We sell drive packages to builders of packaging and assembly machines. We need a compact servo motor with a built-in holding brake, joined to our drive by one hybrid cable.

1. We expect to buy 20,000 a year. This is a middle-priced product: cost matters, but a failure in the field costs us more.
2. It gives 1 kW: 1.6 N m at 6,000 rpm, and 6 N m at peak. It reaches 8,000 rpm without load on 480 V.
3. Our drive supplies 400 to 480 V three-phase, 24 V for the brake and 7 to 12 V for a two-wire digital encoder.
4. With the power off it holds 2 N m. It still knows its position, over many turns, when power returns.
5. Customers' machines have a 60 mm pilot bore and four M5 threads on an 82 mm circle, at the corners of a square. The bolts go in from the motor's side. Hubs need a 14 k6 x 30 shaft end with a 5 mm key and an M5 centre thread.
6. The shaft carries 510 N across the middle of its end, and 102 N along it. Bearings last 10,000 hours at 3,000 rpm.
7. Motors stand side by side at 85 mm. The body reaches at most 165 mm behind the mounting face. The cable's connection rises at most 65 mm above the shaft's axis and reaches at most 55 mm behind the body. Mass is at most 2.7 kg without cable.
8. Our cable's jacket measures 11.3 to 11.9 mm. Inside are four 1.0 mm² cores, a 0.75 mm² brake pair and a 22 AWG data pair, both screened. A fitter changes it without opening the motor.
9. A fitter can point the cable anywhere within at least 300 degrees by hand, and it stays put against 0.5 N m.
10. A hand leaning on the connection or pulling the cable, up to 100 N, does no harm.
11. It works in air of 40 °C on a metal machine plate, and is sealed to IP65 with the cable fitted.

## Design

## What the shaft and the drive ask for

1.6 N m x 628 rad/s = 1,005 W, so the shaft drives directly, without a gear. With eight poles, 6,000 rpm means 4 x 100 = 400 Hz in the iron.

The side load acts 15 mm in front of the shaft's shoulder. The bearings' middles lie 13.5 and 113.5 mm behind it. The front one carries 510 x 128.5 / 100 = 655 N, the rear one 145 N.

## The bolts set the stator's size

The M5 bolts lie 41 mm from the axis, and their 8.5 mm heads must pass along the body. That leaves a radius of about 36.5 mm for housing and stator. I take a 66 mm stator in a 75 mm square body with four corner channels. At the channels the wall over the stator is still 2.9 mm.

| Choice | Taken | Rejected, and why |
|---|---|---|
| Frame | One casting with flange, pilot and front bearing seat | Extruded tube with a front shield: one more joint between pilot and stator, and one more seal |
| Winding | 12 coils, one to a tooth | Overlapping coils: each end turn spans a pole, 19 mm of arc at mid-slot, against a 5.5 mm tooth. More copper, heat and length |
| Brake | Between stator and rear bearing | Behind the bearing: its hub must sit on 12 mm or less, not 14, and the encoder overhangs the bearing by 26 mm more |
| Cable exit | Swivel | Elbow bolted on a square pattern: four directions only, and the seal is opened each time |

## Torque, and the heat it costs

The stack is 120 sheets of 0.35 mm, 42 mm long. Each coil has 68 turns of 0.475 mm wire, four coils in series to a phase. I estimate 0.77 N m/A and 3 ohms a phase cold, to be tested. Rated current is then 1.6 / 0.77 = 2.1 A, or about 2.15 A with the drag of iron and seals. Copper loss is 3 x 2.15² x 3 = 42 W cold, and about 60 W hot. The wire carries 12 A/mm², so the motor depends on its machine plate for cooling.

The stator is shrunk in with 0.09 mm of interference. At 95 K of warming aluminium outgrows steel by about 66 x 0.00001 x 95 = 0.06 mm. A band of epoxy in the middle of the seat therefore shares the hold.

Sixteen magnets sit in two rows, turned 7.5 degrees from each other against cogging. At 8,000 rpm each 4.7 g magnet pulls outward with about 54 N. The 0.25 mm aramid band sees 8 x 54 / 2π = 69 N over 5.2 mm², or 13 MPa. The running gap is 0.35 mm.

## Shaft, bearings and brake

Bending is greatest at the middle of the front bearing: 510 x 28.5 = 14,500 N mm on 17 mm, about 30 MPa before notch effects. A sharp groove may raise that fourfold, to 120 MPa; C45 stands about 280 MPa in rotating bending. At peak the key takes 6,000 / 7 = 857 N.

A 6203 in front is located both ways by shoulders and circlips. The 6201 behind slides in its shield under a 50 N wave spring, so heat can lengthen the shaft. With a catalogue rating of about 9.5 kN the front bearing lasts (9,500 / 655)³ million turns, or 17,000 hours at 3,000 rpm. The 102 N along the shaft and the spring's 50 N are 0.23 of this bearing's 655 N, too little to shorten its life at C3 clearance.

The brake is a bought unit, 52 x 26 mm, made for this frame because stock ones are wider than the bore. It is ordered with 3 N m cool and new, so heat and wear may take a third and still leave 2 N m. Its springs are half as strong again as a bare 2 N m needs, which asks for √1.5 = 1.22 times the ampere-turns. The coil body is 18 mm long instead of 10, and gives about √(18 / 10) = 1.34 times at the same 10 W. The multiturn encoder is bought too. It sits on a 1:10 taper, and a leaf-spring plate keeps its case from turning.

## A cable exit that turns and stays put

The neck turns in the base on two journals about 11 mm apart. Lugs inside stop it after 330 degrees, so the leads can't be wound up. A rubber ring squeezed between base and neck gives an estimated 0.6 N m of friction. Turned forward, the plug clears the housing by about 3 mm.

A 100 N push down on the plug's nut, 59.7 mm from the swivel's axis, gives 5,970 N mm, or about 540 N at each journal.

The plug locks with a 42 degree turn of its sleeve. Its metal shell reaches 16 mm into the hood and takes the bending, and its key clocks it before the contacts meet. Nine 1 mm contacts fit inside. Each pin stands in an insulating tower that enters a well, which lengthens the path between phases. The earth contact leads by 2 mm.

## Pieces and how they are made

| Pieces | Material | Process and what it asks |
|---|---|---|
| Housing, rear shield, cover | Aluminium A380 | Die cast; draft, cored ribs, seats turned |
| Laminations | M270-35A | Stamped; one outline for all 120 |
| Slot liners, wedges | PPSU | Drawn profiles, sawn; constant section |
| Tooth caps | PPS-GF40 | Moulded |
| Ring board | FR4 | Four copper layers: three phases and the star point |
| Rotor cores | Sintered steel | Pressed with the magnets' pockets, bored |
| Shaft; balance rings, braid ring | C45; brass | Turned; shaft seats ground |
| Base, neck, hood, plug body, end nut | Zinc | Die cast; journals, seats and threads cut; all but the painted nut plated to conduct |
| Contact inserts; sleeve; orange ring, clamp cage | Polyamide V0; PA6-GF30; PA6 | Moulded |
| Earth clip | Phosphor bronze | Stamped, tinned |
| Grommet, bush; friction ring, cable seal | Silicone; FKM | Pressed in moulds |

Bearings, shaft seal, O-rings, circlips, springs, screws, magnets, contacts, brake and encoder are bought.

## Leads that let the cover come off

From the neck the leads lie in a slack half turn round the encoder, which takes up the swivel's twist. Phases and brake end in keyed plugs, whose sockets sit in a rubber grommet in the shield. Data and winding sensor plug into the encoder, the data pair on the side away from the phases. Earth has its own screw.

## Building and servicing it

1. Wind the stator and drop it into the hot housing. Fit the front bearing and its circlip.
2. Bring in the finished rotor from the rear, then fit the shaft circlip, seal and key.
3. Build the shield with brake and rear bearing on the bench. Push it on and screw it down.
4. Fit the encoder, earth terminal and plugs.
5. Close the cover, built beforehand with its connector, and mate the plug.

The seal and front bearing come out forwards. Notches at the cover's seam take a lever.

## Check against the brief

| Need | Verdict |
|---|---|
| 1. Volume, cost | Processes suit 20,000 a year; not costed |
| 2. 1.6 and 6 N m | To be tested. The estimated 8.6 A peak slightly exceeds the internal power plug's 8.5 A rating, so peaks must be short and its maker must allow them, or a larger plug must go in |
| 2. 8,000 rpm | To be tested; estimated back voltage is 8 x 47 = 376 V, which fits 480 V but leaves little on 400 V |
| 3. Supplies | Met by the 24 V brake and the two-wire 7 to 12 V encoder as bought; winding to be tested |
| 4. Holding, position | Position met by the multiturn encoder, over 4,096 turns. Holding to be tested hot and worn: the brake is bought for 2 N m in that state, and gives 3 N m cool and new. One rated at a bare 2 N m has no margin, and heat and wear could let a hanging load slip |
| 5. Machine and hub | Met: 60 j6 spigot, four 5.5 mm holes in a square on 82 mm, channels that pass the bolts' heads; 14 k6 x 30 end, 5 mm key, M5 thread |
| 6. Shaft load, life | Shaft met, 120 of 280 MPa; bearing fatigue met, 17,000 h against 10,000; grease life to be tested, as the bearings may pass 100 °C |
| 7. Size | Met: 75 mm wide (row at 85), 154 long (165), 59.4 above the axis (65), 48.5 behind (55) |
| 7. Mass | Estimated 2.5 kg of 2.7; to be weighed |
| 8. Cable | Met by size for 11.3 to 11.9 mm: the braid ring's bore is 12 mm, and the seal's 1.25 mm rib has 1.1 to 0.8 mm of room; changed at the plug |
| 9. Swivel | Partly missed. The exit turns 330 degrees, but not every direction leaves the cable room. Pointed straight forward, it has 66.5 mm to the machine plate and needs 60 + 6 = 66 mm to bend away, at five diameters of the widest jacket to the bend's middle. Measured to its inside, as is usual, it needs 71.4 mm and misses; the cover must then grow by 5 mm, to 159 of the 165 allowed. A body 8 mm shorter would leave it only 58.5 mm. So little is to spare that the cable's allowed bend must be checked before the casting tools are cut. In a row at 85 mm, a plug turned sideways reaches 68 mm and leaves its cable no room before the next connector. Can the buyer do without sideways exits in a row? Holding torque to be tested |
| 10. 100 N by hand | To be tested. Pushed sideways against a stop, the lugs see about 750 N on 1.0 x 4.6 mm, or about 160 MPa, and this zinc yields near 250. Lugs that met over half that height would see some 320 MPa and might dent. The cable's grip is also untested |
| 11. IP65, 40 °C | To be tested; end turns are estimated at 145 °C against class 180 wire |

One trade-off remains. The liner's 0.5 mm wall costs copper room that a thin film would save. The wedges are drawn in PPSU like the liners, because end turns at 145 °C lie beside them. That is past the 130 °C usual for PET, and failed insulation can shock or burn. The heat run must include them.

## Sideways exits in a row

The model that follows has no remedy for a cable that leaves sideways between motors at 85 mm. If the buyer needs that exit, a shorter plug or a wider row has to be worked out.

design.py (build123d, millimetres) builds the pieces and their assembly, and ends with product, the parts list, where each made piece names the folder of its shop programs. Its other words: bodies: what moves as one, the first standing still; joins: how the copies of a body hold; joints: a tree, each at 0 in the pose drawn; holds_by: the pair that keeps a setting, or hand, or load; flexible: thin and springy; stops: copies that meet at the end of a range; cables: drawn only; order: each copy with the way it comes from, and how far; show: about six seconds of the product at work; stands: false if it is held, hung or bolted down; mounted: what a wall, door or bench holds; part_of: the larger machine; in_place: wound, tied or threaded where it sits; yearly: how many are made in a year; spec: the ratings, loads, sizes and flows of such a product; turn: leaves its place by turning; drives: what moves each axis; tools: tool points with their payload. Part 1 of 3:

FILE: design.py
"""Servo motor, 75 mm frame, with a holding brake, an absolute encoder and one hybrid cable on a swivel connector."""
import math

from build123d import *


# ---- Body. Z runs along the shaft from the flange's face to the rear, Y is up. ----
FLANGE, FLANGE_T, FLANGE_R = 75, 8, 4
HOUSING_L, COVER_L = 114, 40
LENGTH = HOUSING_L + COVER_L
DRAFT, COVER_DRAFT, CORE_DRAFT, SHUT_OFF = 0.5, 1, 1.5, 3  # degrees; the last where steel shuts on steel
CHANNEL, CHANNEL_R = 24.5, 4.5  # walls of the corner channels from the middle planes, at the flange's face
LOBE_R, RIDGE_CHAMFER, RIDGE_R = 4, 2.3, 1.5  # edges of the side faces, and of top and bottom
SEAM_CHAMFER, COVER_EDGE_R = 0.5, 0.5
PILOT_D, PILOT_H = 60, 2.5  # spigot 60 j6
BOLT_CIRCLE, BOLT_HOLE = 82, 5.5  # for four M5 bolts: the 60 / 82 servo flange, whose bolts lie in the channels
NOTCH_AT, NOTCH_W, NOTCH_DEPTH = 20, 9, 3  # pry notches in the flange's front edge
POCKET_R, POCKET_W, POCKET_ARC, POCKET_FLOOR = 25, 4.5, 55, 1.5  # four cored pockets in the pilot
CORED_D, CORED_DEPTH, CORED_AT = 6.5, 36, [(32.1, 19.2), (19.2, 32.1)]  # take the metal out of the thick ribs behind the flange
SCREW_X, SCREW_Y = 32.4, 19.8  # cover screws
SCREW_POCKET_R, SCREW_POCKET_DEPTH = 4.4, 3.3
COVER_WALL = 2
PRY_AT, PRY_W, PRY_DEPTH, PRY_H = 11, 8, 1.8, 1.5  # two notches at the seam, underneath and on the far side, to lever the cover off
COVER_SCREW_L, SHORT_SCREW_L = 45, 8
M3_CLEAR, M2_CLEAR = 3.4, 2.4
LEAD_IN = 0.5  # chamfer on bores, spigots and shaft steps
LABEL = (20, 45, 0.2)

# ---- Seats along the shaft ----
SEAL_D, SEAL_W = 40, 5  # lip seal 17 x 40 x 5, sunk behind the shaft's shoulder: the front bearing passes through its seat
FRONT_BEARING = (17, 24.4, 40, 12)  # 6203: bore, inner ring, outside, width
REAR_BEARING = (12, 18.4, 32, 10)  # 6201
FRONT_BEARING_Z, REAR_BEARING_Z = 7.5, 108.5
FRONT_BEARING_END = FRONT_BEARING_Z + FRONT_BEARING[3]
REAR_BEARING_END = REAR_BEARING_Z + REAR_BEARING[3]
FRONT_RELIEF_D, REAR_RELIEF_D = 35, 24  # the front shoulder touches the outer ring only, the rear one carries the shim
BORE_CLIP = dict(groove=42.5, slot=1.85, t=1.75, lug=5.8, b=3.9, hole=2.5, gap=7)  # DIN 472 40 x 1.75
FRONT_CLIP = dict(groove=16.2, slot=1.1, t=1, lug=3.8, b=2.3, hole=1.7, gap=3.3)  # DIN 471 17 x 1
SEAL_STOP, FRONT_SEAT_D = FRONT_BEARING_Z - BORE_CLIP["t"], FRONT_BEARING[2] - 0.02  # N7, since the housing grows more than the ring
BOSS_D, BOSS_END, BOSS_CHAMFER, FRONT_WALL, WINDING_ROOM_D = 47, 21, 1.5, 5, 64
WAVE_SPRING = (31.6, 26.4, 0.4, 1.6)  # outside, inside, sheet, working height
SHIM = (32, 22, 0.3)  # DIN 988 ring behind the spring
SPRING_FLOOR = REAR_BEARING_END + WAVE_SPRING[3] + SHIM[2]

# ---- Stator: 12 slots. A tooth points along X. ----
TEETH, STATOR_D, STATOR_BORE = 12, 66, 37
SHEET, SHEETS, STACK_Z = 0.35, 120, 28.5  # thin sheet, for the 400 Hz of rated speed
STACK = SHEET * SHEETS
STACK_END = STACK_Z + STACK
SHRINK_FIT, PRESS_FIT, BEARING_FIT = 0.09, 0.03, 0.01  # interference on the diameter
GLUE_BAND_D, GLUE_RAMP, GLUED_SHEETS = 66.3, 0.5, (48, 72)  # band in the stator's seat, and the sheets it spans: epoxy there holds the stack when heat eases the fit
TOOTH_W, TOOTH_TIP, TOOTH_ROOT, SLOT_MOUTH, SLOT_R = 5.5, 19.7, 29, 2.2, 0.5
PEG_AT, PEG_D, PEG_L, PEG_HOLE = 29.8, 1.2, 2, 1.3  # stacking holes, which take the caps' pegs
WELDS, WELD_GROOVE_R = 4, 0.8
LINER_T, LINER_R, LINER_OVER, LINER_LIP = 0.5, 0.2, 1.5, 1.65  # a drawn channel, whose lips reach past the teeth's tips
WING_T, STEM_T, STEM_END = 0.5, 1, 29.2  # slot wedge: its wings lap the liner's lips, its stem parts the two phases
CAP_CORE, CAP_CORE_R, CAP_WALL = 2.3, 1, 1.3
CAP_INNER, CAP_OUTER = (8.4, 4.4), (13, 6.6)  # flanges: width, height
COIL_BUILD, COIL_CORNER, COIL_MARGIN = (1.65, 3.75), 1, 0.1  # leaves a lane of 1.2 for the needle
TURNS, WIRE_D = 68, 0.475  # 0.541 over grade 2 enamel; laid in layers, it fills 75% of the coil's 21 mm2
COIL_END, COIL_TIP = (26, 3.4), 0.3  # where a coil's two ends rise to the board, and how far they stand over it
BOARD_D, BOARD_BORE, BOARD_T = 63, 40, 1.6
BOARD_Z = STACK_END + CAP_OUTER[1]
COIL_HOLE, PHASE_HOLE, PHASE_PAD = 0.7, 1.75, (28.6, 10)  # phase pads: radius, degrees past their tooth
STATOR_TURN = 120  # the stator's leads rise this far round from the shield's window, which gives the slack to thread them
TOOTH_ANGLES = [250 + STATOR_TURN + k * 360 / TEETH for k in range(TEETH)]  # U, V, W, U, ...
SENSOR_D, SENSOR_L, SENSOR_AT = 2, 4, (21.6, 235 + STATOR_TURN, STACK_END + 3.2)  # Pt1000 between two coils: radius, angle, z

# ---- Rotor: 8 poles in two rows ----
POLES, ROWS, SKEW = 8, 2, 7.5
ROW_L = STACK / ROWS
CORE_D, CORE_BORE, MAGNET_FLOOR = 33, 19, 14.9
MAGNET_W, MAGNET_T, BAND_T, GLUE_GAP = 11, 3, 0.25, 0.05
RING_D, RING_BORE, RING_T = 35, CORE_BORE - 0.015, 3  # balance rings
SHAFT_END_D, SHAFT_END_L, END_THREAD = 14, 30, (5, 0.8, 12.5)  # IEC 60072 shaft end 14 k6 x 30 with M5
KEY_B, KEY_L, HUB_KEY_L, KEYWAY_DEPTH = 5, 20, 12, 3  # DIN 6885 A 5 x 5
KEYWAY_W = KEY_B - 0.02  # P9
COLLAR_D, SPACER_D, HUB_D, HUB_Z, HUB_KEY_Z = 22, 18, 14, 81, 88
HUB_L, HUB_SEAT_END = REAR_BEARING_Z - HUB_Z, REAR_BEARING_Z - 0.3  # the rear bearing stands on the brake's hub and holds it against the shoulder
TAPER_Z, TAPER_L, TAPER_D, TAPER = 122.5, 9, 9, 0.1  # encoder seat, 1:10
TAIL_THREAD = (4, 0.7, 11)
SHAFT_TAIL = TAPER_Z + TAPER_L
KEYS = [(-SHAFT_END_L / 2, KEY_L), (HUB_KEY_Z, HUB_KEY_L)]  # middle, length

# ---- Brake, rear shield and encoder ----
BRAKE_D, BRAKE_L, BRAKE_BORE, BRAKE_Z = 52, 26, 25, 82  # a slim brake built to this frame: stock ones of 2 N m are wider than the bore
BRAKE_PLATE, BRAKE_DISC, BRAKE_DISC_D, BRAKE_HUB_D = 2, 3, 40, 23
BRAKE_SCREWS = [(23, a) for a in (90, 210, 330)]
SHIELD_D, SHIELD_PLAY, SHIELD_Z, SHIELD_END = 67, 0.04, 107, 122.8
SHIELD_FACE = BRAKE_Z + BRAKE_L
SHIELD_WEB, SHIELD_RIM_D, SHIELD_BAND_D, SHIELD_HUB_D, SHIELD_HUB_END = 3, 61, 67.9, 38.5, 122
EAR_X, EAR_Y, EAR_R, EAR_T = 18.8, 31.6, 3, 2.5
WINDOW, WINDOW_AT = (21, 29.8, 80), 270  # for the leads: inner and outer radius, arc; half a turn from the connector
GROMMET_END, GROMMET_LIP = 119, 1.2
POWER_WAY, BRAKE_WAY, SENSOR_WAY = (25.2, 290), (25.2, 261), (28, 240)  # two sockets and a hole in the grommet: radius, angle
POWER_PLUG, BRAKE_PLUG, ENCODER_PLUG, SENSOR_PLUG = (10, 3.8, 9.6), (10, 3.8, 6.6), (6, 4, 7), (6, 3.6, 4.6)  # long, high, wide
POLE_PITCH, PLUG_OUT, LEAD_SOCKET_Z, LEAD_SOCKET_L, LEAD_SOCKET_WALL = 3, 2, 114.5, 12, 1
O_RING, O_GROOVE, O_GROOVE_Z = (64, 1.5), (64.6, 2.1), (109.6, 119.5)  # bore, cord; groove diameter, width
POST_D, ENCODER_POSTS, EARTH_POST = 7, [(24, 0), (24, 180)], (24, 135)
ENCODER_D, ENCODER_L, ENCODER_FOOT, ENCODER_HUB_D, ENCODER_HUB_END = 36, 28, 1.5, 12, 139
ENCODER_PLATE, PLATE_RING, PLATE_LEAF, LEAVES_AT = 0.3, (39, 29), (1.2, 14.5), (22, 10)  # spring steel coupling: 4 N/mm along the shaft, 130 across
ENCODER_SOCKET, SENSOR_SOCKET = (235, 144), (SENSOR_WAY[1], 127.5)  # in the encoder's case: angle, z
COVER_MOUTH_D, EAR_ROOM, COVER_SEAT, COVER_ROOM_D, PAD_Y = 68.3, 4.5, 9.2, 65.5, 28.5

# ---- Connector. Z is up from its seat on the cover, the plug points along -Y. ----
SWIVEL_FROM_REAR, SEAT_Y, SEAT_HOLE = 19.5, 35.9, 17.1
BASE_W, BASE_L, BASE_H, BASE_BOW, BASE_BEVEL = 23.2, 22.4, 9.3, 0.6, 1.2  # a block with two bowed sides and bevelled upright corners
BASE_STEP = (2.9, 0.2)  # line round the base: height, width
BASE_PITCH, BASE_FLOOR, BASE_NOTCH, BASE_SCREW_L = 17.5, 5.3, 6.4, 10  # pan heads in notches at the top corners; the notches' walls from the middle planes
NECK_Z, NECK_D, NECK_STEP = 9.6, 21.8, 11.7  # the neck's round collar
NECK_GROOVE_D, NECK_GROOVE = 19.4, (12.2, 12.7)  # groove between collar and bead
BEAD_D, BEAD_TOP, BEAD_R, BEAD_RISE = 21.2, 14.9, (1, 0.9), 20  # rounded underneath and on top, where it rises to the barrel by so many degrees
RING_SEAT_D, RING_SEAT_Z = 19.6, 8.7  # the friction ring lies sunk in the base's top
LUG_H, LUG_PLAY, LUG_ARC, LUG_ROOM, NECK_LUG, SWIVEL_RANGE = 4.8, 0.2, 15, (14.5, 17), 0, (-210, 120)  # the two stop lugs, inside the base
SPIGOT_D, JOURNAL_D, SWIVEL_PLAY, NECK_BORE = 14, 17.32, 0.08, 11  # two turned journals, 11 apart
LEDGE, BASE_PILOT, SPIGOT_END = 0.9, 5, -7  # the lower journal runs in the base's pilot, inside the cover
FRICTION_RING = (19.1, 17.5, 1.15)  # free sizes; squeezed 22% between base and neck, it holds about 0.6 N m
SMALL_CORD, SMALL_GROOVE = 1, (0.8, 1.4)  # the connector's O-rings and contact springs; groove depth, width
BASE_RING_D, BASE_GROOVE_W, SPIGOT_RING_D, PLUG_RING_D = 17, 1.5, 12.5, 13  # the base's O-ring lies round its pilot
SPIGOT_RINGS, PLUG_RINGS, SPRING_GAP = (-2.5, -0.5), (26.5, 28.6), 1  # a contact spring, and outside it an O-ring
BUSH_BORE, BUSH_L, BUSH_FLANGE = 9, 12.7, (12.6, 1)  # keeps the twisting leads off the neck
LOCK_WIRE, LOCK_GAP = 1, 3  # DIN 7993 A14
PLUG_Z, BARREL_D, ELBOW_BACK, ELBOW_L = 13.5, 18, 10.85, 30
ROOF_FOOT, ROOF_W, ROOF_BACK, ROOF_FRONT, ROOF_R = 28, 5.4, 23.5, 22.3, 1.5  # roof: degrees above the axis, width, heights, blend
EAVE_Z, EAVE_X, EAVE_START = 18.2, 7.1, 1.5  # a narrow ledge along each side of the roof
SPLIT = [(3, 18.5), (-18, 10)]  # slanted seam between neck and hood
LIP_AT, LIP_W, LIP_BEVEL = 15.4, 11, 50  # under the seam the hood's lip reaches between the neck's cheeks, clear of the base's corners
HOOD_SCREW_Y, HOOD_SCREW_SEAT, HOOD_SCREW_L, HEAD_HOLE = 7.6, 20.8, 6, 4.4  # counterbore DIN 974 for M2
TONGUE_W, TONGUE_T, TONGUE_Z, TONGUE_END, THROAT_W = 9, 2.3, 10.6, 17.3, 9.6
DOT_D, DOT_DEPTH, DOTS = 3, 0.2, (26, 32.5)  # dimples that line up when the plug is locked
OPEN_MARK_R = 2.5  # a ball-shaped dimple on the far side, where the sleeve's stands when the plug goes in

# ---- Plug. Z runs from the swivel's axis toward the cable, Y is up. ----
PLUG_D, SLEEVE_D, SLEEVE_END, RING_END, PLUG_END = 18.2, 18.5, 46, 55, 68  # the sleeve is a little wider than the ring, so that its wall fills
NOSE_D, NOSE_END, HOOD_BORE, HOOD_FLOOR, WAY_D = 16.2, 40, 13.2, 17.5, 11.6
SHELL_TIP, SHELL_BAND, SHELL_BORE, SHELL_WAIST = 24, 30.2, 11.5, 36  # the plug's shell reaches 16 into the hood; its bore is narrowest at the waist
SHELL_KEY, SHELL_KEY_Z, FLARE = (2.4, 8), 30.8, 0.8  # metal key: width, radius; it clocks the plug 1 before the pins reach the sockets' insert
SHELL_SEAT, SHELL_STEP, SHELL_RIB, RIB_ANGLE = 12.3, 48, (1.3, 5.4), 225  # for the socket insert, which goes in from the rear; rib: width, radius
PIN_INSERT_Z, MATING_Z, SOCKET_INSERT_Z, SOCKET_INSERT_END, INSERT_PLAY = 21.5, 32, 32.2, 51.3, 0.1
SKIRT_T, SNAP_W, SNAP_BARB, SNAP_GROOVE, INSERT_TAB = 0.7, 3, 0.35, 0.8, (1.6, 6.05, 2)  # the pin insert's catches; tab: width, top, length
# Each pin stands in a tower that enters a well. A phase has 8 of air and creepage to the next circuit there, 6.5 at the crimps, and 3.9 or more to the shell.
TOWER_D, WELL_D, TOWER_H, EARTH_LEAD = 2.16, 2.36, 3.5, 2  # the earth's socket stands forward, so it makes first and breaks last
FACE_WALL, FACE_LEAD_IN, CHAMBER, CAVITY_D = 0.8, 0.4, 3, 1.85  # insulation before and behind each contact, and its bore
TOWER_BORE, ENTRY_D, CHAMBER_D = 1.2, 1.25, 2.3  # a contact is free but at its barb, so pin and socket can lean to meet
GATE_FLAT = 0.4  # flats on both inserts and the clamp cage keep their gates' vestiges off the bores they lie in
CONTACTS, CONTACT_CIRCLE, EARTH_CONTACT = 9, 7.8, 3  # round the circle U, V, W, earth, two data and two brake; the data's screen in the middle
PIN_D, PIN_L, SOCKET_L, SHANK_D = 1, 10.2, 6.9, 1.6  # 1 mm crimp contacts; lengths from the collar
CRIMP_D, CRIMP_L, CRIMP_BORE, CRIMP_COLLAR = 2.1, 4.8, 1.4, 1.2  # the collar is solid and isn't crimped
BARB_D, BARB_L, BARB_NECK = CAVITY_D + 0.07, 1.2, (1.5, 0.6)  # neck behind the barb: diameter, length
SOCKET_BORE, SOCKET_SLIT, SOCKET_DEPTH = PIN_D - 0.05, 0.4, 5.3
CLIP_T, CLIP_W, CLIP_FLAT, CLIP_ARM, CLIP_BEND, CLIP_R, CLIP_ROOM = 0.3, 1.8, 0.8, 5, 6, 1.5, 11  # earth clip and its pocket's length
CLIP_RAMP = (0.55, 30)  # lead-in for the clip in the shell's step: length, arc
CONTACT_ANGLES = [(k - 0.5) * 360 / (CONTACTS - 1) for k in range(CONTACTS - 1)]
BAYONET_D, BAYONET_W, BAYONET_Z, BAYONET_TURN, STOP_RIB_ARC = 14.9, 4.5, (31.2, 33.6), 42, 8
DETENT_H, DETENT_R = 0.25, 0.4
PLUG_PLAY, PLUG_FLANGE_T, WAIST_D, PLUG_THREAD, PLUG_BODY_END = 0.15, 2, 15, 0.75, 59.7  # M15 x 0.75
GRIP_ANGLES, GRIP_W, GRIP_DEPTH, GRIP_Z = (0, 45, 135, 180, 225, 315), 3.2, 0.2, 33
TAB_W, TAB_H, TAB_Z = 5.5, 0.25, 38
RING_SEAM = (145, 0.5, 0.2)  # line along the orange ring: angle, width, depth
RING_NOSE = (16.5, 0.35)  # the orange ring reaches into the nut's mouth and keeps the O-ring in its seat: diameter, length
NUT_FLATS, NUT_FLATS_Z, NUT_TAPER, NUT_ROUND = 16.6, 61.5, 2, 2
NUT_GROOVES, NUT_GROOVE = (56.3, 57.5), (0.5, 0.2)  # two rings: width, depth
NUT_CORE, NUT_BORE, NUT_MOUTH, NUT_THREAD_Z, NUT_CONE = 14.2, 13.5, 12.2, (56.4, PLUG_BODY_END), (65.9, 67.1)
BRAID_RING, GLAND_ANGLE = (14.1, 12, 1.9), 30  # outside, bore, length; it slides over the jacket, and the nut's first cone clamps it on the braid
BRAID_LIP = (10.5, 0.8)  # it lies against the jacket's end, and the socket insert's legs stand on it: bore, length
GLAND_L, SEAL_ENDS, SEAL_RIB = 2.5, 12.4, (14.1, 0.25, 2.1)  # the nut's bore squeezes the cable seal's rib: diameter, width at crest and foot
CAGE_FINGERS, CAGE_SLOT, CAGE_RIDGE = 6, (1, 1.6), (10.8, 1.7)  # ridge that bites into the jacket: bore, z
CABLE_D, CABLE_BEND = 11.6, 58  # the gland takes jackets of 11.3 to 11.9
POWER_D, BRAKE_LEAD_D, DATA_D, DATA_PAIR_D, SENSOR_LEAD_D = 1.8, 1.4, 1.1, 2.6, 0.8  # leads
BUNDLE_R, LOOP_R = 3.2, 23.5  # the leads lie in a slack half turn round the encoder
SLACK_R, PHASE_SLACK_Z, SENSOR_SLACK_Z, SLACK_PITCH = 31, 90, 83, 2  # the inner leads' slack lies side by side between brake and housing
BRAKE_EXIT = (190, 92.5)  # where the leads leave the brake's case: angle, z

AXIS_HEIGHT = CABLE_D + FLANGE / 2
SWIVEL_Z = LENGTH - SWIVEL_FROM_REAR
BOTTOM = (Align.CENTER, Align.CENTER, Align.MIN)
TOP = (Align.CENTER, Align.CENTER, Align.MAX)


def slope(length, degrees):
    return length * math.tan(math.radians(degrees))


def polar(radius, degrees):
    return radius * math.cos(math.radians(degrees)), radius * math.sin(math.radians(degrees))


def corners(x, y):
    return [(x, y), (-x, y), (-x, -y), (x, -y)]


def half_section(points, plane=Plane.XZ):
    """The section of a round piece from (diameter, z) points."""
    with BuildSketch(plane) as section:
        with BuildLine():
            Polyline(*[(d / 2, z) for d, z in points], close=True)
        make_face()
    return section.sketch


def ring_section(outer, inner, z0, z1, edge=0.0):
    """The section of a plain ring, its four edges broken by edge."""
    if not edge:
        return half_section([(inner, z0), (outer, z0), (outer, z1), (inner, z1)])
    return half_section([(inner, z0 + edge), (inner + 2 * edge, z0), (outer - 2 * edge, z0), (outer, z0 + edge),
                         (outer, z1 - edge), (outer - 2 * edge, z1), (inner + 2 * edge, z1), (inner, z1 - edge)])


def sector(inner, outer, middle, arc, z, corner=0.0):
    """Part of a flat ring between two radii, at height z."""
    with BuildSketch(Plane.XY.offset(z)) as part:
        Circle(outer)
        Circle(inner, mode=Mode.SUBTRACT)
        Polygon((0, 0), polar(3 * outer, middle - arc / 2), polar(3 * outer, middle + arc / 2), align=None, mode=Mode.INTERSECT)
        if corner:
            fillet(part.vertices(), corner)
    return part.sketch


# ---------------------------------------------------------------- housing, shield and cover

SEAM_LESS = slope(HOUSING_L, DRAFT)


def body_section(z, less):
    """The outline that housing and cover share: a square less four corner channels, narrowed all round by the draft."""
    half, wall = FLANGE / 2 - less, CHANNEL - less
    with BuildSketch(Plane.XY.offset(z)) as section:
        Rectangle(2 * half, 2 * wall)
        Rectangle(2 * wall, 2 * half)
        at = lambda x, y: section.vertices().filter_by(lambda v: abs(abs(v.X) - x) + abs(abs(v.Y) - y) < 1e-3)
        fillet(at(wall, wall), CHANNEL_R + less)
        fillet(at(half, wall), LOBE_R + SEAM_LESS - less)
        bevel = RIDGE_CHAMFER + (SEAM_LESS - less) * (2 - math.sqrt(2))
        chamfer(at(wall, half), bevel)
        fillet(at(wall - bevel, half) + at(wall, half - bevel), RIDGE_R + SEAM_LESS - less)
    return section.sketch


def front_seats():
    """Seal seat, circlip groove, bearing seat and shoulder, from the pilot inward. Seal and bearing are changed from the front."""
    groove, start = BORE_CLIP["groove"], FRONT_BEARING_Z - BORE_CLIP["slot"]
    return [(SEAL_D + LEAD_IN, -PILOT_H), (SEAL_D, -PILOT_H + 0.7), (SEAL_D, start), (groove, start), (groove, FRONT_BEARING_Z), (FRONT_SEAT_D, FRONT_BEARING_Z),
            (FRONT_SEAT_D, FRONT_BEARING_END), (FRONT_RELIEF_D, FRONT_BEARING_END), (FRONT_RELIEF_D, BOSS_END)]


def rear_seats():
    """The stator's seat, and the bore that takes board, brake and shield."""
    return [(STATOR_D, STACK_Z), (STATOR_D, STACK_END + 1), (SHIELD_D, STACK_END + 3), (SHIELD_D, HOUSING_L - 1), (SHIELD_D + 0.7, HOUSING_L)]


def glue_band():
    """The band for epoxy in the stator's seat, ramped at both ends so that the stack slides past."""
    start, end = (STACK_Z + k * SHEET for k in GLUED_SHEETS)
    return [(STATOR_D, start), (GLUE_BAND_D, start + GLUE_RAMP), (GLUE_BAND_D, end - GLUE_RAMP), (STATOR_D, end)]


def winding_room():
    """The cored trough round the bearing boss, for the front end turns."""
    with BuildSketch(Plane.XZ) as room:
        with BuildLine():
            Polyline((0, BOSS_END), (BOSS_D / 2 - BOSS_CHAMFER, BOSS_END), (BOSS_D / 2, BOSS_END - BOSS_CHAMFER), (BOSS_D / 2 + slope(BOSS_END - FRONT_WALL, CORE_DRAFT), FRONT_WALL),
                     (WINDING_ROOM_D / 2 - slope(STACK_Z - FRONT_WALL, 1), FRONT_WALL), (WINDING_ROOM_D / 2, STACK_Z), (0, STACK_Z), close=True)
        make_face()
        fillet(room.vertices().group_by(Axis.Y)[0], 1.5)
    return room.sketch


BOLTS = [polar(BOLT_CIRCLE / 2, a) for a in (45, 135, 225, 315)]
HOUSING_THREADS = corners(SCREW_X, SCREW_Y) + corners(EAR_X, EAR_Y)
HOUSING_TAP_DEPTH = 10


def flange_notches():
    with BuildPart() as notches:
        with BuildSketch():
            with PolarLocations(0, 4):
                with Locations((-FLANGE / 2, NOTCH_AT)):
                    SlotOverall(2 * NOTCH_W - 1, NOTCH_W)
        extrude(amount=NOTCH_DEPTH, taper=SHUT_OFF)
    return notches.part


def housing_body():
    """The housing before its seats are bored and its holes drilled."""
    with BuildPart() as housing:
        loft([body_section(0, 0), body_section(HOUSING_L, SEAM_LESS)], ruled=True)
        chamfer(housing.faces().sort_by(Axis.Z)[-1].edges(), SEAM_CHAMFER)
        with BuildSketch():
            RectangleRounded(FLANGE, FLANGE, FLANGE_R)
        extrude(amount=FLANGE_T, taper=DRAFT)
        revolve(half_section([(0, 0), (PILOT_D, 0), (PILOT_D, LEAD_IN - PILOT_H), (PILOT_D - 2 * LEAD_IN, -PILOT_H), (0, -PILOT_H)]), Axis.Z)
        add(flange_notches(), mode=Mode.SUBTRACT)
        for angle in (0, 90, 180, 270):
            pocket = sector(POCKET_R - POCKET_W / 2, POCKET_R + POCKET_W / 2, angle, POCKET_ARC, -PILOT_H, corner=2)
            extrude(pocket, PILOT_H + POCKET_FLOOR, taper=5, mode=Mode.SUBTRACT)
        fillet(housing.edges().filter_by_position(Axis.Z, POCKET_FLOOR - 0.01, POCKET_FLOOR + 0.01), 1)
        with Locations(*corners(*CORED_AT[0]), *corners(*CORED_AT[1])):
            Cone(CORED_D / 2, CORED_D / 2 - slope(CORED_DEPTH, 1.5), CORED_DEPTH, align=BOTTOM, mode=Mode.SUBTRACT)
        revolve(winding_room(), Axis.Z, mode=Mode.SUBTRACT)
    return housing.part


def make_housing():
    with BuildPart() as housing:
        add(housing_body())
        revolve(half_section([(0, -PILOT_H), *front_seats(), (0, BOSS_END)]), Axis.Z, mode=Mode.SUBTRACT)
        revolve(half_section([(0, STACK_Z), *rear_seats(), (0, HOUSING_L)]), Axis.Z, mode=Mode.SUBTRACT)
        revolve(half_section([(0, STACK_Z), *glue_band(), (0, STACK_END)]), Axis.Z, mode=Mode.SUBTRACT)
        with Locations(*BOLTS):
            Cylinder(BOLT_HOLE / 2, FLANGE_T, align=BOTTOM, mode=Mode.SUBTRACT)
        with Locations(*[(x, y, HOUSING_L) for x, y in HOUSING_THREADS]):
            Cylinder(1.5, HOUSING_TAP_DEPTH, align=TOP, mode=Mode.SUBTRACT)  # M3
    return housing.part


SHIELD_POSTS = [polar(*p) for p in (*ENCODER_POSTS, EARTH_POST)]
POST_TAP_DEPTH = 9.5


def shield_pocket():
    """The cored trough between the shield's hub and rim."""
    floor = SHIELD_FACE + SHIELD_WEB
    lean = slope(SHIELD_END - floor, CORE_DRAFT)
    with BuildSketch(Plane.XZ) as pocket:
        with BuildLine():
            Polyline((SHIELD_HUB_D / 2, floor), (SHIELD_RIM_D / 2, floor), (SHIELD_RIM_D / 2 + lean, SHIELD_END), (0, SHIELD_END),
                     (0, SHIELD_HUB_END), (SHIELD_HUB_D / 2 - lean, SHIELD_HUB_END), close=True)
        make_face()
        fillet(pocket.vertices().group_by(Axis.Y)[0], 0.8)
    return pocket.sketch


def shield_bore():
    """Recess for the brake and seat of the sliding bearing, from the front."""
    outer, recess = REAR_BEARING[2], BRAKE_D + 0.1
    return [(recess + 0.6, SHIELD_Z), (recess, SHIELD_Z + 0.3), (recess, SHIELD_FACE), (outer + 0.8, SHIELD_FACE), (outer + 0.02, SHIELD_FACE + 0.4),
            (outer + 0.02, SPRING_FLOOR), (REAR_RELIEF_D, SPRING_FLOOR), (REAR_RELIEF_D, SHIELD_HUB_END)]


def shield_spigot():
    """The outside that centres the shield in the housing, and the cover on the shield."""
    d = SHIELD_D - SHIELD_PLAY
    return [(d - 2 * LEAD_IN, SHIELD_Z), (d, SHIELD_Z + LEAD_IN), (d, SHIELD_END - LEAD_IN), (d - 2 * LEAD_IN, SHIELD_END)]


SHIELD_HOLES = corners(EAR_X, EAR_Y), [polar(*p) for p in BRAKE_SCREWS]


def shield_body(spigot, bore):
    """Hub, web, rim, ears, posts and window, between an outside and a bore."""
    with BuildPart() as shield:
        revolve(half_section([(0, SHIELD_Z), *spigot, (0, SHIELD_END)]), Axis.Z)
        with BuildSketch(Plane.XY.offset(HOUSING_L)):
            Circle(SHIELD_BAND_D / 2)
            for x, y in corners(EAR_X, EAR_Y):
                SlotCenterPoint((0.9 * x, 0.9 * y), (x, y), 2 * EAR_R)
        extrude(amount=EAR_T, taper=CORE_DRAFT)
        revolve(shield_pocket(), Axis.Z, mode=Mode.SUBTRACT)
        with Locations(*[(x, y, SHIELD_FACE) for x, y in SHIELD_POSTS]):
            Cone(POST_D / 2 + slope(SHIELD_END - SHIELD_FACE, CORE_DRAFT), POST_D / 2, SHIELD_END - SHIELD_FACE, align=BOTTOM)
        with BuildSketch(Plane.XY.offset(SHIELD_FACE)):  # ribs tie the posts to the hub
            with Locations(*[Location(polar(r - POST_D / 2, a), a) for r, a in (*ENCODER_POSTS, EARTH_POST)]):
                Rectangle(POST_D - 1, POST_D - 1)
        extrude(amount=SHIELD_HUB_END - SHIELD_FACE, taper=CORE_DRAFT)
        revolve(half_section([(0, SHIELD_Z), *bore, (0, SHIELD_HUB_END)]), Axis.Z, mode=Mode.SUBTRACT)
        window = sector(WINDOW[0], WINDOW[1], WINDOW_AT, WINDOW[2], SHIELD_FACE + SHIELD_WEB + 1, corner=2)
        extrude(window, -(SHIELD_WEB + 3), taper=2, mode=Mode.SUBTRACT)
    return shield.part


def make_shield():
    with BuildPart() as shield:
        add(shield_body(shield_spigot(), shield_bore()))
        for z in O_GROOVE_Z:
            revolve(ring_section(SHIELD_D, O_GROOVE[0], z, z + O_GROOVE[1]), Axis.Z, mode=Mode.SUBTRACT)
        with Locations(*[(x, y, z) for places, z in zip(SHIELD_HOLES, (HOUSING_L, SHIELD_FACE)) for x, y in places]):
            Cylinder(M3_CLEAR / 2, SHIELD_WEB, align=BOTTOM, mode=Mode.SUBTRACT)
        with Locations(*[(x, y, SHIELD_END) for x, y in SHIELD_POSTS]):
            Cylinder(1.5, POST_TAP_DEPTH, align=TOP, mode=Mode.SUBTRACT)  # M3
    return shield.part


LEAD_SOCKETS = [(POWER_PLUG, POWER_WAY), (BRAKE_PLUG, BRAKE_WAY)]


def lead_socket_at(place, z):
    """A socket's place in the window, its width along the arc."""
    return Location((*polar(*place), z), (0, 0, place[1] + 90))


def grommet_passages():
    """Wide ways to the sockets, through which the leads pass with their contacts crimped on."""
    with BuildPart() as passages:
        for (_, _, wide), (radius, angle) in LEAD_SOCKETS:
            passage = sector(radius - 1.5, WINDOW[1] - 0.9, angle, math.degrees((wide - 0.6) / radius), -GROMMET_LIP, corner=1)
            extrude(passage, LEAD_SOCKET_Z - SHIELD_Z + GROMMET_LIP)
    return passages.part


def make_lead_grommet():
    """Lines the window and carries the two sockets; its lip lies on the shield's front, and the brake keeps it there."""
    (inner, outer, arc), beside_brake = WINDOW, BRAKE_D / 2 + 0.2
    with BuildPart() as grommet:
        extrude(sector(inner, outer, WINDOW_AT, arc, 0, corner=2), GROMMET_END - SHIELD_Z)
        Cylinder(beside_brake, SHIELD_FACE - SHIELD_Z, align=BOTTOM, mode=Mode.SUBTRACT)
        extrude(sector(beside_brake, outer + GROMMET_LIP, WINDOW_AT, arc + 4, -GROMMET_LIP, corner=1), GROMMET_LIP)
        add(grommet_passages(), mode=Mode.SUBTRACT)
        for (_, high, wide), place in LEAD_SOCKETS:  # pockets, 0.2 tight
            with Locations(lead_socket_at(place, LEAD_SOCKET_Z - SHIELD_Z)):
                Box(wide + 2 * LEAD_SOCKET_WALL - 0.2, high + 2 * LEAD_SOCKET_WALL - 0.2, LEAD_SOCKET_L, align=BOTTOM, mode=Mode.SUBTRACT)
        with Locations(polar(*SENSOR_WAY)):
            Hole(SENSOR_LEAD_D + 0.3)
    return grommet.part


SEAT_Z = SWIVEL_Z - HOUSING_L  # the connector's seat along the cover
SEAT_PLANE = Plane((0, SEAT_Y, SEAT_Z), x_dir=(1, 0, 0), z_dir=(0, 1, 0))
SEAT_W, SEAT_L, SEAT_R, SEAT_TAP_DEPTH = BASE_W + 0.3, BASE_L + 0.3, 2.1, 6

PRY_EDGE = FLANGE / 2 - SEAM_LESS - PRY_DEPTH


def cover_seat():
    """The cover's mouth and the bore that takes the shield's spigot."""
    return [(COVER_MOUTH_D, 0), (COVER_MOUTH_D, EAR_ROOM - 0.5), (SHIELD_D, EAR_ROOM + 1), (SHIELD_D, COVER_SEAT)]


def cover_room():
    """The encoder's room, flat at the top under the connector's screws."""
    with BuildPart() as room:
        with BuildSketch(Plane.XY.offset(COVER_SEAT)) as section:
            Circle(COVER_ROOM_D / 2)
            with Locations((0, PAD_Y + FLANGE / 2)):
                Rectangle(FLANGE, FLANGE, mode=Mode.SUBTRACT)
            fillet(section.vertices().group_by(Axis.Y)[-1], 6)
        extrude(amount=COVER_L - COVER_WALL - COVER_SEAT, taper=COVER_DRAFT)
        fillet(room.faces().sort_by(Axis.Z)[-1].edges(), 1.5)
    return room.part


def cover_body(seat):
    """The cover with that mouth, before it is drilled and milled."""
    lobe = (FLANGE / 2 - SEAM_LESS - LOBE_R, CHANNEL - SEAM_LESS - LOBE_R)
    floor = COVER_L - SCREW_POCKET_DEPTH
    with BuildPart() as cover:
        loft([body_section(0, SEAM_LESS), body_section(COVER_L, SEAM_LESS + slope(COVER_L, COVER_DRAFT))], ruled=True)
        fillet(cover.faces().sort_by(Axis.Z)[-1].edges(), COVER_EDGE_R)
        with Locations(*[(x, y, COVER_SEAT - 5) for x, y in corners(*lobe)]):  # screw bosses, with less draft than the walls
            Cone(LOBE_R - 0.1, LOBE_R - 0.1 - slope(floor - COVER_SEAT + 5, DRAFT), floor - COVER_SEAT + 5, align=BOTTOM)
        with BuildSketch(Plane.XY.offset(floor)):
            with Locations(*corners(SCREW_X + SCREW_POCKET_R, SCREW_Y + SCREW_POCKET_R)):
                RectangleRounded(4 * SCREW_POCKET_R, 4 * SCREW_POCKET_R, SCREW_POCKET_R)
        extrude(amount=SCREW_POCKET_DEPTH, taper=-2, mode=Mode.SUBTRACT)
        revolve(half_section([(0, 0), *seat, (0, COVER_SEAT)]), Axis.Z, mode=Mode.SUBTRACT)
        add(cover_room(), mode=Mode.SUBTRACT)
        with BuildSketch():
            for x, y in corners(EAR_X, EAR_Y):
                SlotCenterPoint((0.9 * x, 0.9 * y), (x, y), 2 * EAR_R + 1)
        extrude(amount=EAR_ROOM, taper=2, mode=Mode.SUBTRACT)
    return cover.part


def make_cover():
    with BuildPart() as cover:
        add(cover_body(cover_seat()))
        with Locations(*corners(SCREW_X, SCREW_Y)):
            Cylinder(M3_CLEAR / 2, COVER_L, align=BOTTOM, mode=Mode.SUBTRACT)
        with BuildSketch(SEAT_PLANE):
            RectangleRounded(SEAT_W, SEAT_L, SEAT_R)
        extrude(amount=2, mode=Mode.SUBTRACT)
        with Locations(SEAT_PLANE):
            Cylinder(SEAT_HOLE / 2, SEAT_Y - PAD_Y + 2, align=TOP, mode=Mode.SUBTRACT)
            with GridLocations(BASE_PITCH, BASE_PITCH, 2, 2):
                Cylinder(1, SEAT_TAP_DEPTH, align=TOP, mode=Mode.SUBTRACT)  # M2
        with BuildSketch(SEAT_PLANE):  # groove of the base's O-ring
            Circle((BASE_RING_D + SMALL_CORD + BASE_GROOVE_W) / 2)
            Circle((BASE_RING_D + SMALL_CORD - BASE_GROOVE_W) / 2, mode=Mode.SUBTRACT)
        extrude(amount=-SMALL_GROOVE[0], mode=Mode.SUBTRACT)
        with BuildSketch():  # pry notches
            with Locations((PRY_EDGE + PRY_W / 2, PRY_AT), (-PRY_AT, -PRY_EDGE - PRY_W / 2)):
                RectangleRounded(PRY_W, PRY_W, PRY_W / 4)
        extrude(amount=PRY_H, mode=Mode.SUBTRACT)
    return cover.part


def make_label():
    with BuildPart() as label:
        with BuildSketch():
            RectangleRounded(LABEL[1], LABEL[0], 2)
        extrude(amount=LABEL[2])
    return label.part


# ---------------------------------------------------------------- stator

HALF_PITCH = 180 / TEETH


def from_tooth(along, across):
    """A point of the slot that lies along X, measured from the tooth below it."""
    point = Vector(along, across).rotate(Axis.Z, -HALF_PITCH)
    return point.X, point.Y


def slot_wall(inset=0.0):
    """One side of that slot: behind the tooth's tip, along its flank, and the middle of the slot's floor."""
    flank, tip, root = TOOTH_W / 2 + inset, TOOTH_TIP + inset, TOOTH_ROOT - inset
    return [from_tooth(tip, TOOTH_W / 2 + LINER_LIP), from_tooth(tip, flank), from_tooth(root, flank), from_tooth(root, slope(root, HALF_PITCH))]


def slot_points():
    """A whole slot, open to the bore."""
    lip, tip, root, floor = slot_wall()
    mouth = tip[0] + slope(-SLOT_MOUTH / 2 - tip[1], HALF_PITCH), -SLOT_MOUTH / 2
    side = [(STATOR_BORE / 2 - 1, -SLOT_MOUTH / 2), mouth, tip, root]
    return [*side, floor, *[(x, -y) for x, y in reversed(side)]]


def make_lamination():
    with BuildPart() as lamination:
        with BuildSketch(mode=Mode.PRIVATE) as slot:
            Polygon(*slot_points(), align=None)
            fillet(slot.vertices().filter_by(lambda v: abs(abs(v.Y) - SLOT_MOUTH / 2) > 1e-3), SLOT_R)
        with BuildSketch():
            Circle((STATOR_D + SHRINK_FIT) / 2)
            Circle(STATOR_BORE / 2, mode=Mode.SUBTRACT)
            with PolarLocations(0, TEETH, HALF_PITCH):
                add(slot.sketch, mode=Mode.SUBTRACT)
            with PolarLocations(PEG_AT, TEETH):
                Circle(PEG_HOLE / 2, mode=Mode.SUBTRACT)
            with PolarLocations(STATOR_D / 2, WELDS):
                Circle(WELD_GROOVE_R, mode=Mode.SUBTRACT)
        extrude(amount=SHEET)
    return lamination.part


def make_slot_liner():
    with BuildPart() as liner:
        with BuildSketch():
            with BuildLine():
                ends = []
                for inset, corner in ((0, SLOT_R), (LINER_T, LINER_R)):
                    side = slot_wall(inset)
                    points = side + [(x, -y) for x, y in reversed(side[:-1])]
                    FilletPolyline(*points, radius=corner)
                    ends.append((points[0], points[-1]))
                for outer, inner in zip(*ends):
                    Line(outer, inner)
            make_face()
        extrude(amount=STACK + 2 * LINER_OVER, dir=(0, 0, 1))
    return liner.part


def wedge_points():
    """The wedge's section: two wings between the liner's lips and the coils, and a stem down the needle's lane."""
    front, back, end = TOOTH_TIP + LINER_T, TOOTH_TIP + LINER_T + WING_T, TOOTH_W / 2 + LINER_T + LINER_R
    x, y = from_tooth(back, end)
    side = [from_tooth(front, end), (x, y), (x + slope(-STEM_T / 2 - y, HALF_PITCH), -STEM_T / 2), (STEM_END, -STEM_T / 2)]
    return [from_tooth(front, slope(front, HALF_PITCH)), *side, *[(x, -y) for x, y in reversed(side)]]


def make_slot_wedge():
    with BuildPart() as wedge:
        with BuildSketch():
            Polygon(*wedge_points(), align=None)
        extrude(amount=STACK + 2 * LINER_OVER)
    return wedge.part


def make_tooth_cap():
    inner, outer = TOOTH_TIP - 0.05, TOOTH_ROOT + 0.1
    with BuildPart() as cap:
        with Locations(((inner + outer) / 2, 0)):
            Box(outer - inner + 1, TOOTH_W - 0.1, CAP_CORE, align=BOTTOM)
        fillet(cap.edges().filter_by(Axis.X).group_by(Axis.Z)[-1], CAP_CORE_R)
        for (width, height), x, thick in ((CAP_INNER, inner - 0.55, 1.1), (CAP_OUTER, outer + CAP_WALL / 2 + 0.05, CAP_WALL + 0.1)):
            with BuildSketch():
                with Locations((x, 0)):
                    RectangleRounded(thick, width, 0.3)
            extrude(amount=height, taper=0.6)
        with Locations((PEG_AT, 0, 0)):
            Cylinder(PEG_D / 2, PEG_L, align=TOP)
        with Locations((PEG_AT, 0, CAP_OUTER[1])):
            Cylinder(PEG_D / 2, PEG_L, align=BOTTOM)  # locates the ring board
        pegs = cap.faces().sort_by(Axis.Z)
        chamfer(pegs[0].edges() + pegs[-1].edges(), 0.2)
    return cap.part


def make_coil():
    """The winding's envelope about the stack's middle, with its two ends."""
    width, length = TOOTH_W + 2 * LINER_T, STACK + 2 * CAP_CORE
    faces = (TOOTH_TIP + LINER_T + WING_T, TOOTH_ROOT - LINER_T - COIL_MARGIN)
    with BuildPart() as coil:
        for x, build in zip(faces, COIL_BUILD):
            with BuildSketch(Plane.YZ.offset(x)):
                RectangleRounded(width + 2 * build, length + 2 * build, COIL_CORNER + build)
        loft(ruled=True)
        with BuildSketch(Plane.YZ):
            RectangleRounded(width, length, COIL_CORNER)
        extrude(amount=TOOTH_ROOT, mode=Mode.SUBTRACT)
        with Locations(*[(COIL_END[0], side * COIL_END[1], length / 2 + 1) for side in (-1, 1)]):
            Cylinder(WIRE_D / 2, CAP_OUTER[1] - CAP_CORE - 1 + BOARD_T + COIL_TIP, align=BOTTOM)
    return coil.part


def coil_end(tooth, side):
    """Where a coil's start (side 1) or finish (side -1) meets the board."""
    point = Vector(COIL_END[0], side * COIL_END[1]).rotate(Axis.Z, TOOTH_ANGLES[tooth])
    return point.X, point.Y


PHASE_PADS = [polar(PHASE_PAD[0], a + PHASE_PAD[1]) for a in TOOTH_ANGLES[:3]]
BOARD_PEGS = [polar(PEG_AT, a) for a in TOOTH_ANGLES]
BOARD_PEG_HOLE = PEG_HOLE + 0.1


def make_ring_board():
    with BuildPart() as board:
        with BuildSketch():
            Circle(BOARD_D / 2)
            Circle(BOARD_BORE / 2, mode=Mode.SUBTRACT)
            for places, d in ((BOARD_PEGS, BOARD_PEG_HOLE), (PHASE_PADS, PHASE_HOLE), ([coil_end(k, s) for k in range(TEETH) for s in (-1, 1)], COIL_HOLE)):
                with Locations(*places):
                    Circle(d / 2, mode=Mode.SUBTRACT)
        extrude(amount=BOARD_T)
    return board.part


def make_sensor():
    with BuildPart() as sensor:
        Cylinder(SENSOR_D / 2, SENSOR_L, align=BOTTOM)
        fillet(sensor.edges().filter_by(GeomType.CIRCLE), 0.5)
    return sensor.part


# ---------------------------------------------------------------- rotor

def shaft_steps():
    """The shaft's outline from the drive end to the encoder's taper, without the circlip's groove."""
    front, rear, seat = FRONT_BEARING[0] + BEARING_FIT, REAR_BEARING[0] + BEARING_FIT, CORE_BORE + PRESS_FIT
    collar_end, seat_end, c = STACK_Z - RING_T, STACK_END + RING_T + 1, LEAD_IN
    return [(SHAFT_END_D - 2 * c, -SHAFT_END_L), (SHAFT_END_D, c - SHAFT_END_L), (SHAFT_END_D, 0), (front - 0.6, 0), (front, 1),
            (front, FRONT_BEARING_END), (COLLAR_D - c, FRONT_BEARING_END), (COLLAR_D, FRONT_BEARING_END + c / 2),
            (COLLAR_D, collar_end - c / 2), (COLLAR_D - c, collar_end), (seat, collar_end), (seat, seat_end), (SPACER_D, seat_end + 1.5),
            (SPACER_D, HUB_Z), (HUB_D, HUB_Z), (HUB_D, HUB_SEAT_END - 2 * c), (HUB_D - 0.6, HUB_SEAT_END), (rear, HUB_SEAT_END),
            (rear, REAR_BEARING_END + c), (rear - 2 * c, REAR_BEARING_END + 3 * c), (rear - 2 * c, TAPER_Z - 1), (TAPER_D, TAPER_Z - 1),
            (TAPER_D, TAPER_Z), (TAPER_D - TAPER * (TAPER_L - c), SHAFT_TAIL - c), (TAPER_D - TAPER * TAPER_L - 2 * c, SHAFT_TAIL)]


SHAFT_GROOVE = (FRONT_CLIP["groove"], FRONT_BEARING_Z - FRONT_CLIP["slot"], FRONT_BEARING_Z)


def make_shaft():
    with BuildPart() as shaft:
        revolve(half_section([(0, -SHAFT_END_L), *shaft_steps(), (0, SHAFT_TAIL)]), Axis.Z)
        revolve(ring_section(COLLAR_D, *SHAFT_GROOVE), Axis.Z, mode=Mode.SUBTRACT)
        for middle, length in KEYS:
            with BuildSketch(Plane((0, SHAFT_END_D / 2 - KEYWAY_DEPTH, middle), x_dir=(0, 0, 1), z_dir=(0, 1, 0))):
                SlotOverall(length, KEYWAY_W)
            extrude(amount=KEY_B, mode=Mode.SUBTRACT)
        for (d, pitch, depth), z, way in ((END_THREAD, -SHAFT_END_L, 1), (TAIL_THREAD, SHAFT_TAIL, -1)):  # centre holes with threads
            mouth = [(d + 1, z), (d, z + way * slope(0.5, 60))]
            revolve(half_section([(0, z), *mouth, (d, z + way * depth), (0, z + way * depth)]), Axis.Z, mode=Mode.SUBTRACT)
    return shaft.part


def make_rotor_core():
    with BuildPart() as core:
        with BuildSketch() as outline:
            Circle(CORE_D / 2)
            with PolarLocations(MAGNET_FLOOR + MAGNET_T / 2, POLES):
                Rectangle(MAGNET_T, MAGNET_W + 2 * GLUE_GAP, mode=Mode.SUBTRACT)
            fillet(outline.vertices().filter_by(lambda v: math.hypot(v.X, v.Y) > CORE_D / 2 - 0.01), 0.3)
        extrude(amount=ROW_L)
        revolve(half_section([(0, 0), (CORE_BORE + 2 * LEAD_IN, 0), (CORE_BORE, LEAD_IN), (CORE_BORE, ROW_L), (0, ROW_L)]), Axis.Z, mode=Mode.SUBTRACT)
    return core.part


ROTOR_D = 2 * (MAGNET_FLOOR + MAGNET_T)


def make_magnet():
    with BuildPart() as magnet:
        with BuildSketch():
            Circle(ROTOR_D / 2)
            with Locations((MAGNET_FLOOR + MAGNET_T, 0)):
                Rectangle(2 * MAGNET_T, MAGNET_W, mode=Mode.INTERSECT)
        extrude(amount=ROW_L - 4 * GLUE_GAP)
    return magnet.part


def make_ring(outer, inner, length, edge=0.0):
    with BuildPart() as ring:
        revolve(ring_section(outer, inner, 0, length, edge), Axis.Z)
    return ring.part


def make_balance_ring():
    return make_ring(RING_D, RING_BORE, RING_T, LEAD_IN)


def make_rotor_band():
    return make_ring(ROTOR_D + 2 * BAND_T, ROTOR_D, STACK)

# ---------------------------------------------------------------- bought units and standard parts

def make_inner_ring(bearing):
    return make_ring(bearing[1], bearing[0], bearing[3], 0.3)


def make_outer_ring(bearing):
    return make_ring(bearing[2], bearing[1] + 0.4, bearing[3], 0.3)


def make_shim_ring(outer, inner, thick):
    """DIN 988: outside d12, bore D12."""
    return make_ring(outer - 0.1, inner + 0.06, thick)


def make_shaft_seal():
    bore, h, w = FRONT_BEARING[0], SEAL_D - FRONT_BEARING[0], SEAL_W
    case = [(0.93, 0), (1, 0.1), (1, 0.9), (0.93, 1), (0.76, 1), (0.72, 0.95), (0.72, 0.28)]
    lip = [(0.3, 0.28), (0.25, 0.42), (0.3, 0.56), (0.3, 0.76), (0.36, 0.8), (0.36, 0.88), (0.3, 0.95), (0.23, 0.95), (0, 0.72), (0.205, 0.28), (0.22, 0)]
    with BuildPart() as seal:
        revolve(half_section([(bore + a * h, b * w) for a, b in case] + [(bore + 2 * a * w, b * w) for a, b in lip]), Axis.Z)
    return seal.part


def make_bore_circlip(groove, slot, t, lug, b, hole, gap):
    outer = groove / 2
    reach, across = outer - lug + hole, gap / 2 + hole
    turn = math.asin(across / reach)
    with BuildPart() as ring:
        with BuildSketch() as flat:
            Circle(outer + b)
            with Locations((0, -0.2 * b)):
                Circle(outer - 0.8 * b, mode=Mode.SUBTRACT)
            with Locations(Location((0, 0, 0), (0, 0, math.degrees(turn)))):
                with Locations((-gap / 4, -outer)):
                    Rectangle(2 * hole + gap / 2, 2 * lug)
            mirror(about=Plane.YZ)
            Circle(outer, mode=Mode.INTERSECT)
            Rectangle(gap, 2 * outer, align=(Align.CENTER, Align.MAX), mode=Mode.SUBTRACT)
            fillet(flat.vertices(), 0.2 * b)
            with Locations(*[(side * across, -reach * math.cos(turn)) for side in (-1, 1)]):
                Circle(hole / 2, mode=Mode.SUBTRACT)
        extrude(amount=t)
    return ring.part


def make_shaft_circlip(groove, slot, t, lug, b, hole, gap):
    inner, across = groove / 2, gap / 2 + hole
    with BuildPart() as ring:
        with BuildSketch() as flat:
            with Locations((0, 0.2 * b)):
                Circle(inner + 0.8 * b)
            with Locations((-across, -0.6 * inner), (across, -0.6 * inner)):
                Rectangle(2 * hole, inner + lug, align=(Align.CENTER, Align.MAX))
            Circle(inner + lug, mode=Mode.INTERSECT)
            Circle(inner, mode=Mode.SUBTRACT)
            Rectangle(gap, inner + 2 * lug, align=(Align.CENTER, Align.MAX), mode=Mode.SUBTRACT)
            fillet(flat.vertices(), 0.15 * b)
            down = math.sqrt((inner + lug - hole) ** 2 - across**2)
            with Locations((-across, -down), (across, -down)):
                Circle(hole / 2, mode=Mode.SUBTRACT)
        extrude(amount=t)
    return ring.part


def make_wave_spring():
    outer, inner, sheet, high = WAVE_SPRING
    wave = (high - sheet) / 2
    rims = [Edge.make_spline([(*polar(d / 2, a), wave + wave * math.cos(math.radians(3 * a))) for a in range(0, 360, 10)], periodic=True) for d in (inner, outer)]
    with BuildPart() as spring:
        extrude(Face.make_surface_from_curves(*rims), amount=sheet, dir=(0, 0, 1))
    return spring.part


def make_key(length):
    with BuildPart() as key:
        with BuildSketch():
            SlotOverall(length, KEY_B)
        extrude(amount=KEY_B)
        chamfer(key.faces().sort_by(Axis.Z)[0].edges() + key.faces().sort_by(Axis.Z)[-1].edges(), 0.3)
    return key.part


def make_o_ring(bore, cord):
    with BuildPart() as ring:
        Torus((bore + cord) / 2, cord / 2)
    return ring.part


def make_open_ring(bore, cord, gap):
    arc = math.degrees(2 * math.asin(gap / (bore + cord)))
    with BuildPart() as ring:
        Torus((bore + cord) / 2, cord / 2, major_angle=360 - arc, rotation=(0, 0, arc / 2))
    return ring.part


def make_socket_screw(d, length):
    """ISO 4762."""
    head, key = {2: (3.8, 1.5), 3: (5.5, 2.5), 4: (7, 3)}[d]
    with BuildPart() as screw:
        revolve(half_section([(0, -length), (0.76 * d, -length), (d, 0.12 * d - length), (d, 0), (head, 0), (head, 0.9 * d), (head - 0.18 * d, d), (0, d)]), Axis.Z)
        with BuildSketch(Plane.XY.offset(d)):
            RegularPolygon(key / 2, 6, major_radius=False)
        extrude(amount=-0.55 * d, mode=Mode.SUBTRACT)
    return screw.part


def make_button_screw(length):
    """ISO 7380 M3."""
    with BuildPart() as screw:
        with BuildSketch(Plane.XZ):
            with BuildLine():
                Polyline((1.15, 1.65), (0, 1.65), (0, -length), (1.15, -length), (1.5, 0.36 - length), (1.5, 0), (2.85, 0), (2.85, 0.25))
                RadiusArc((2.85, 0.25), (1.15, 1.65), -3)
            make_face()
        revolve(axis=Axis.Z)
        with BuildSketch(Plane.XY.offset(1.65)):
            RegularPolygon(0.98, 6, major_radius=False)
        extrude(amount=-1.05, mode=Mode.SUBTRACT)
    return screw.part


def make_pan_screw(length):
    """ISO 7045 M2, with a cross recess."""
    with BuildPart() as screw:
        with BuildSketch(Plane.XZ):
            with BuildLine():
                Polyline((1.2, 1.6), (0, 1.6), (0, -length), (0.76, -length), (1, 0.24 - length), (1, 0), (2, 0), (2, 0.7))
                RadiusArc((2, 0.7), (1.2, 1.6), -1.3)
            make_face()
        revolve(axis=Axis.Z)
        for plane in (Plane.XZ, Plane.YZ):
            with BuildSketch(plane):
                Polygon((-1, 1.6), (-0.35, 0.5), (0.35, 0.5), (1, 1.6), align=None)
            extrude(amount=0.2, both=True, mode=Mode.SUBTRACT)
    return screw.part


BRAKE_TAP_DEPTH = 7


def make_brake_body():
    """Counterplate, spacers, armature and coil body, from the front."""
    armature = BRAKE_PLATE + BRAKE_DISC + 0.2
    with BuildPart() as brake:
        revolve(ring_section(BRAKE_D, BRAKE_BORE, 0, BRAKE_PLATE), Axis.Z)
        revolve(ring_section(BRAKE_D, BRAKE_BORE, armature, BRAKE_L, 0.3), Axis.Z)
        revolve(ring_section(BRAKE_D + 1, BRAKE_D - 2, armature + 2.5, armature + 2.8), Axis.Z, mode=Mode.SUBTRACT)  # air gap
        with Locations(*[(*polar(r, a + 60), BRAKE_PLATE) for r, a in BRAKE_SCREWS]):
            Cylinder(2.5, BRAKE_DISC + 0.2, align=BOTTOM)
        with Locations(*[(*polar(*p), BRAKE_L) for p in BRAKE_SCREWS]):
            Cylinder(1.5, BRAKE_TAP_DEPTH, align=TOP, mode=Mode.SUBTRACT)  # M3
    return brake.part


def make_brake_rotor():
    disc = BRAKE_Z - HUB_Z + BRAKE_PLATE + 0.1
    with BuildPart() as rotor:
        revolve(ring_section(BRAKE_HUB_D, HUB_D, 0, HUB_L - 1, LEAD_IN), Axis.Z)
        revolve(ring_section(SPACER_D, HUB_D, 1, HUB_L), Axis.Z)  # land for the bearing's inner ring
        revolve(ring_section(BRAKE_DISC_D, BRAKE_HUB_D - 1, disc, disc + BRAKE_DISC), Axis.Z)
        Box(KEY_B, HUB_D / 2 + 2.3, HUB_L, align=(Align.CENTER, Align.MIN, Align.MIN), mode=Mode.SUBTRACT)
    return rotor.part


def plug_outline(plane, size, play=0.0):
    """A lead plug's section, with its key."""
    _, high, wide = size
    with BuildSketch(plane) as outline:
        Rectangle(wide + play, high + play)
        with Locations((wide / 5, high / 2)):
            Rectangle(1.2 + play, 1 + play)
    return outline.sketch


def make_lead_plug(size):
    with BuildPart() as plug:
        extrude(plug_outline(Plane.XY, size), size[0])
    return plug.part


def make_lead_socket(size):
    long, high, wide = size
    with BuildPart() as socket:
        Box(wide + 2 * LEAD_SOCKET_WALL, high + 2 * LEAD_SOCKET_WALL, LEAD_SOCKET_L, align=BOTTOM)
        chamfer(socket.edges().group_by(Axis.Z)[0], 0.3)
        extrude(plug_outline(Plane.XY.offset(LEAD_SOCKET_L), size, -0.04), PLUG_OUT - long, mode=Mode.SUBTRACT)
    return socket.part


def encoder_socket(angle, z):
    """The mouth of a socket in the encoder's case."""
    return Plane((*polar(ENCODER_D / 2, angle), z - SHIELD_END), x_dir=(0, 0, 1), z_dir=(*polar(1, angle), 0))


def coupling_plate():
    """A stiff ring hangs on two leaves from the posts, and the case on two from the ring, square to those: it gives in every way but turning."""
    (outer, inner), (width, length), (x, y) = PLATE_RING, PLATE_LEAF, LEAVES_AT
    with BuildSketch() as plate:
        Circle(outer / 2)
        Rectangle(outer, length + 2.5, align=(Align.CENTER, Align.MAX))
        with Locations((0, -length)):
            Rectangle(2 * x + width, 2.5, align=(Align.CENTER, Align.MAX))
        Circle(inner / 2, mode=Mode.SUBTRACT)
        with GridLocations(2 * x, 0, 2, 1):
            Rectangle(width, length, align=(Align.CENTER, Align.MAX))
        with Locations((3, y), (3, -y)):
            Rectangle(length, width, align=(Align.MAX, Align.CENTER))
        with Locations(*[polar(*p) for p in ENCODER_POSTS]):
            Circle(POST_D / 2)
            Circle(1.6, mode=Mode.SUBTRACT)
    return plate.sketch
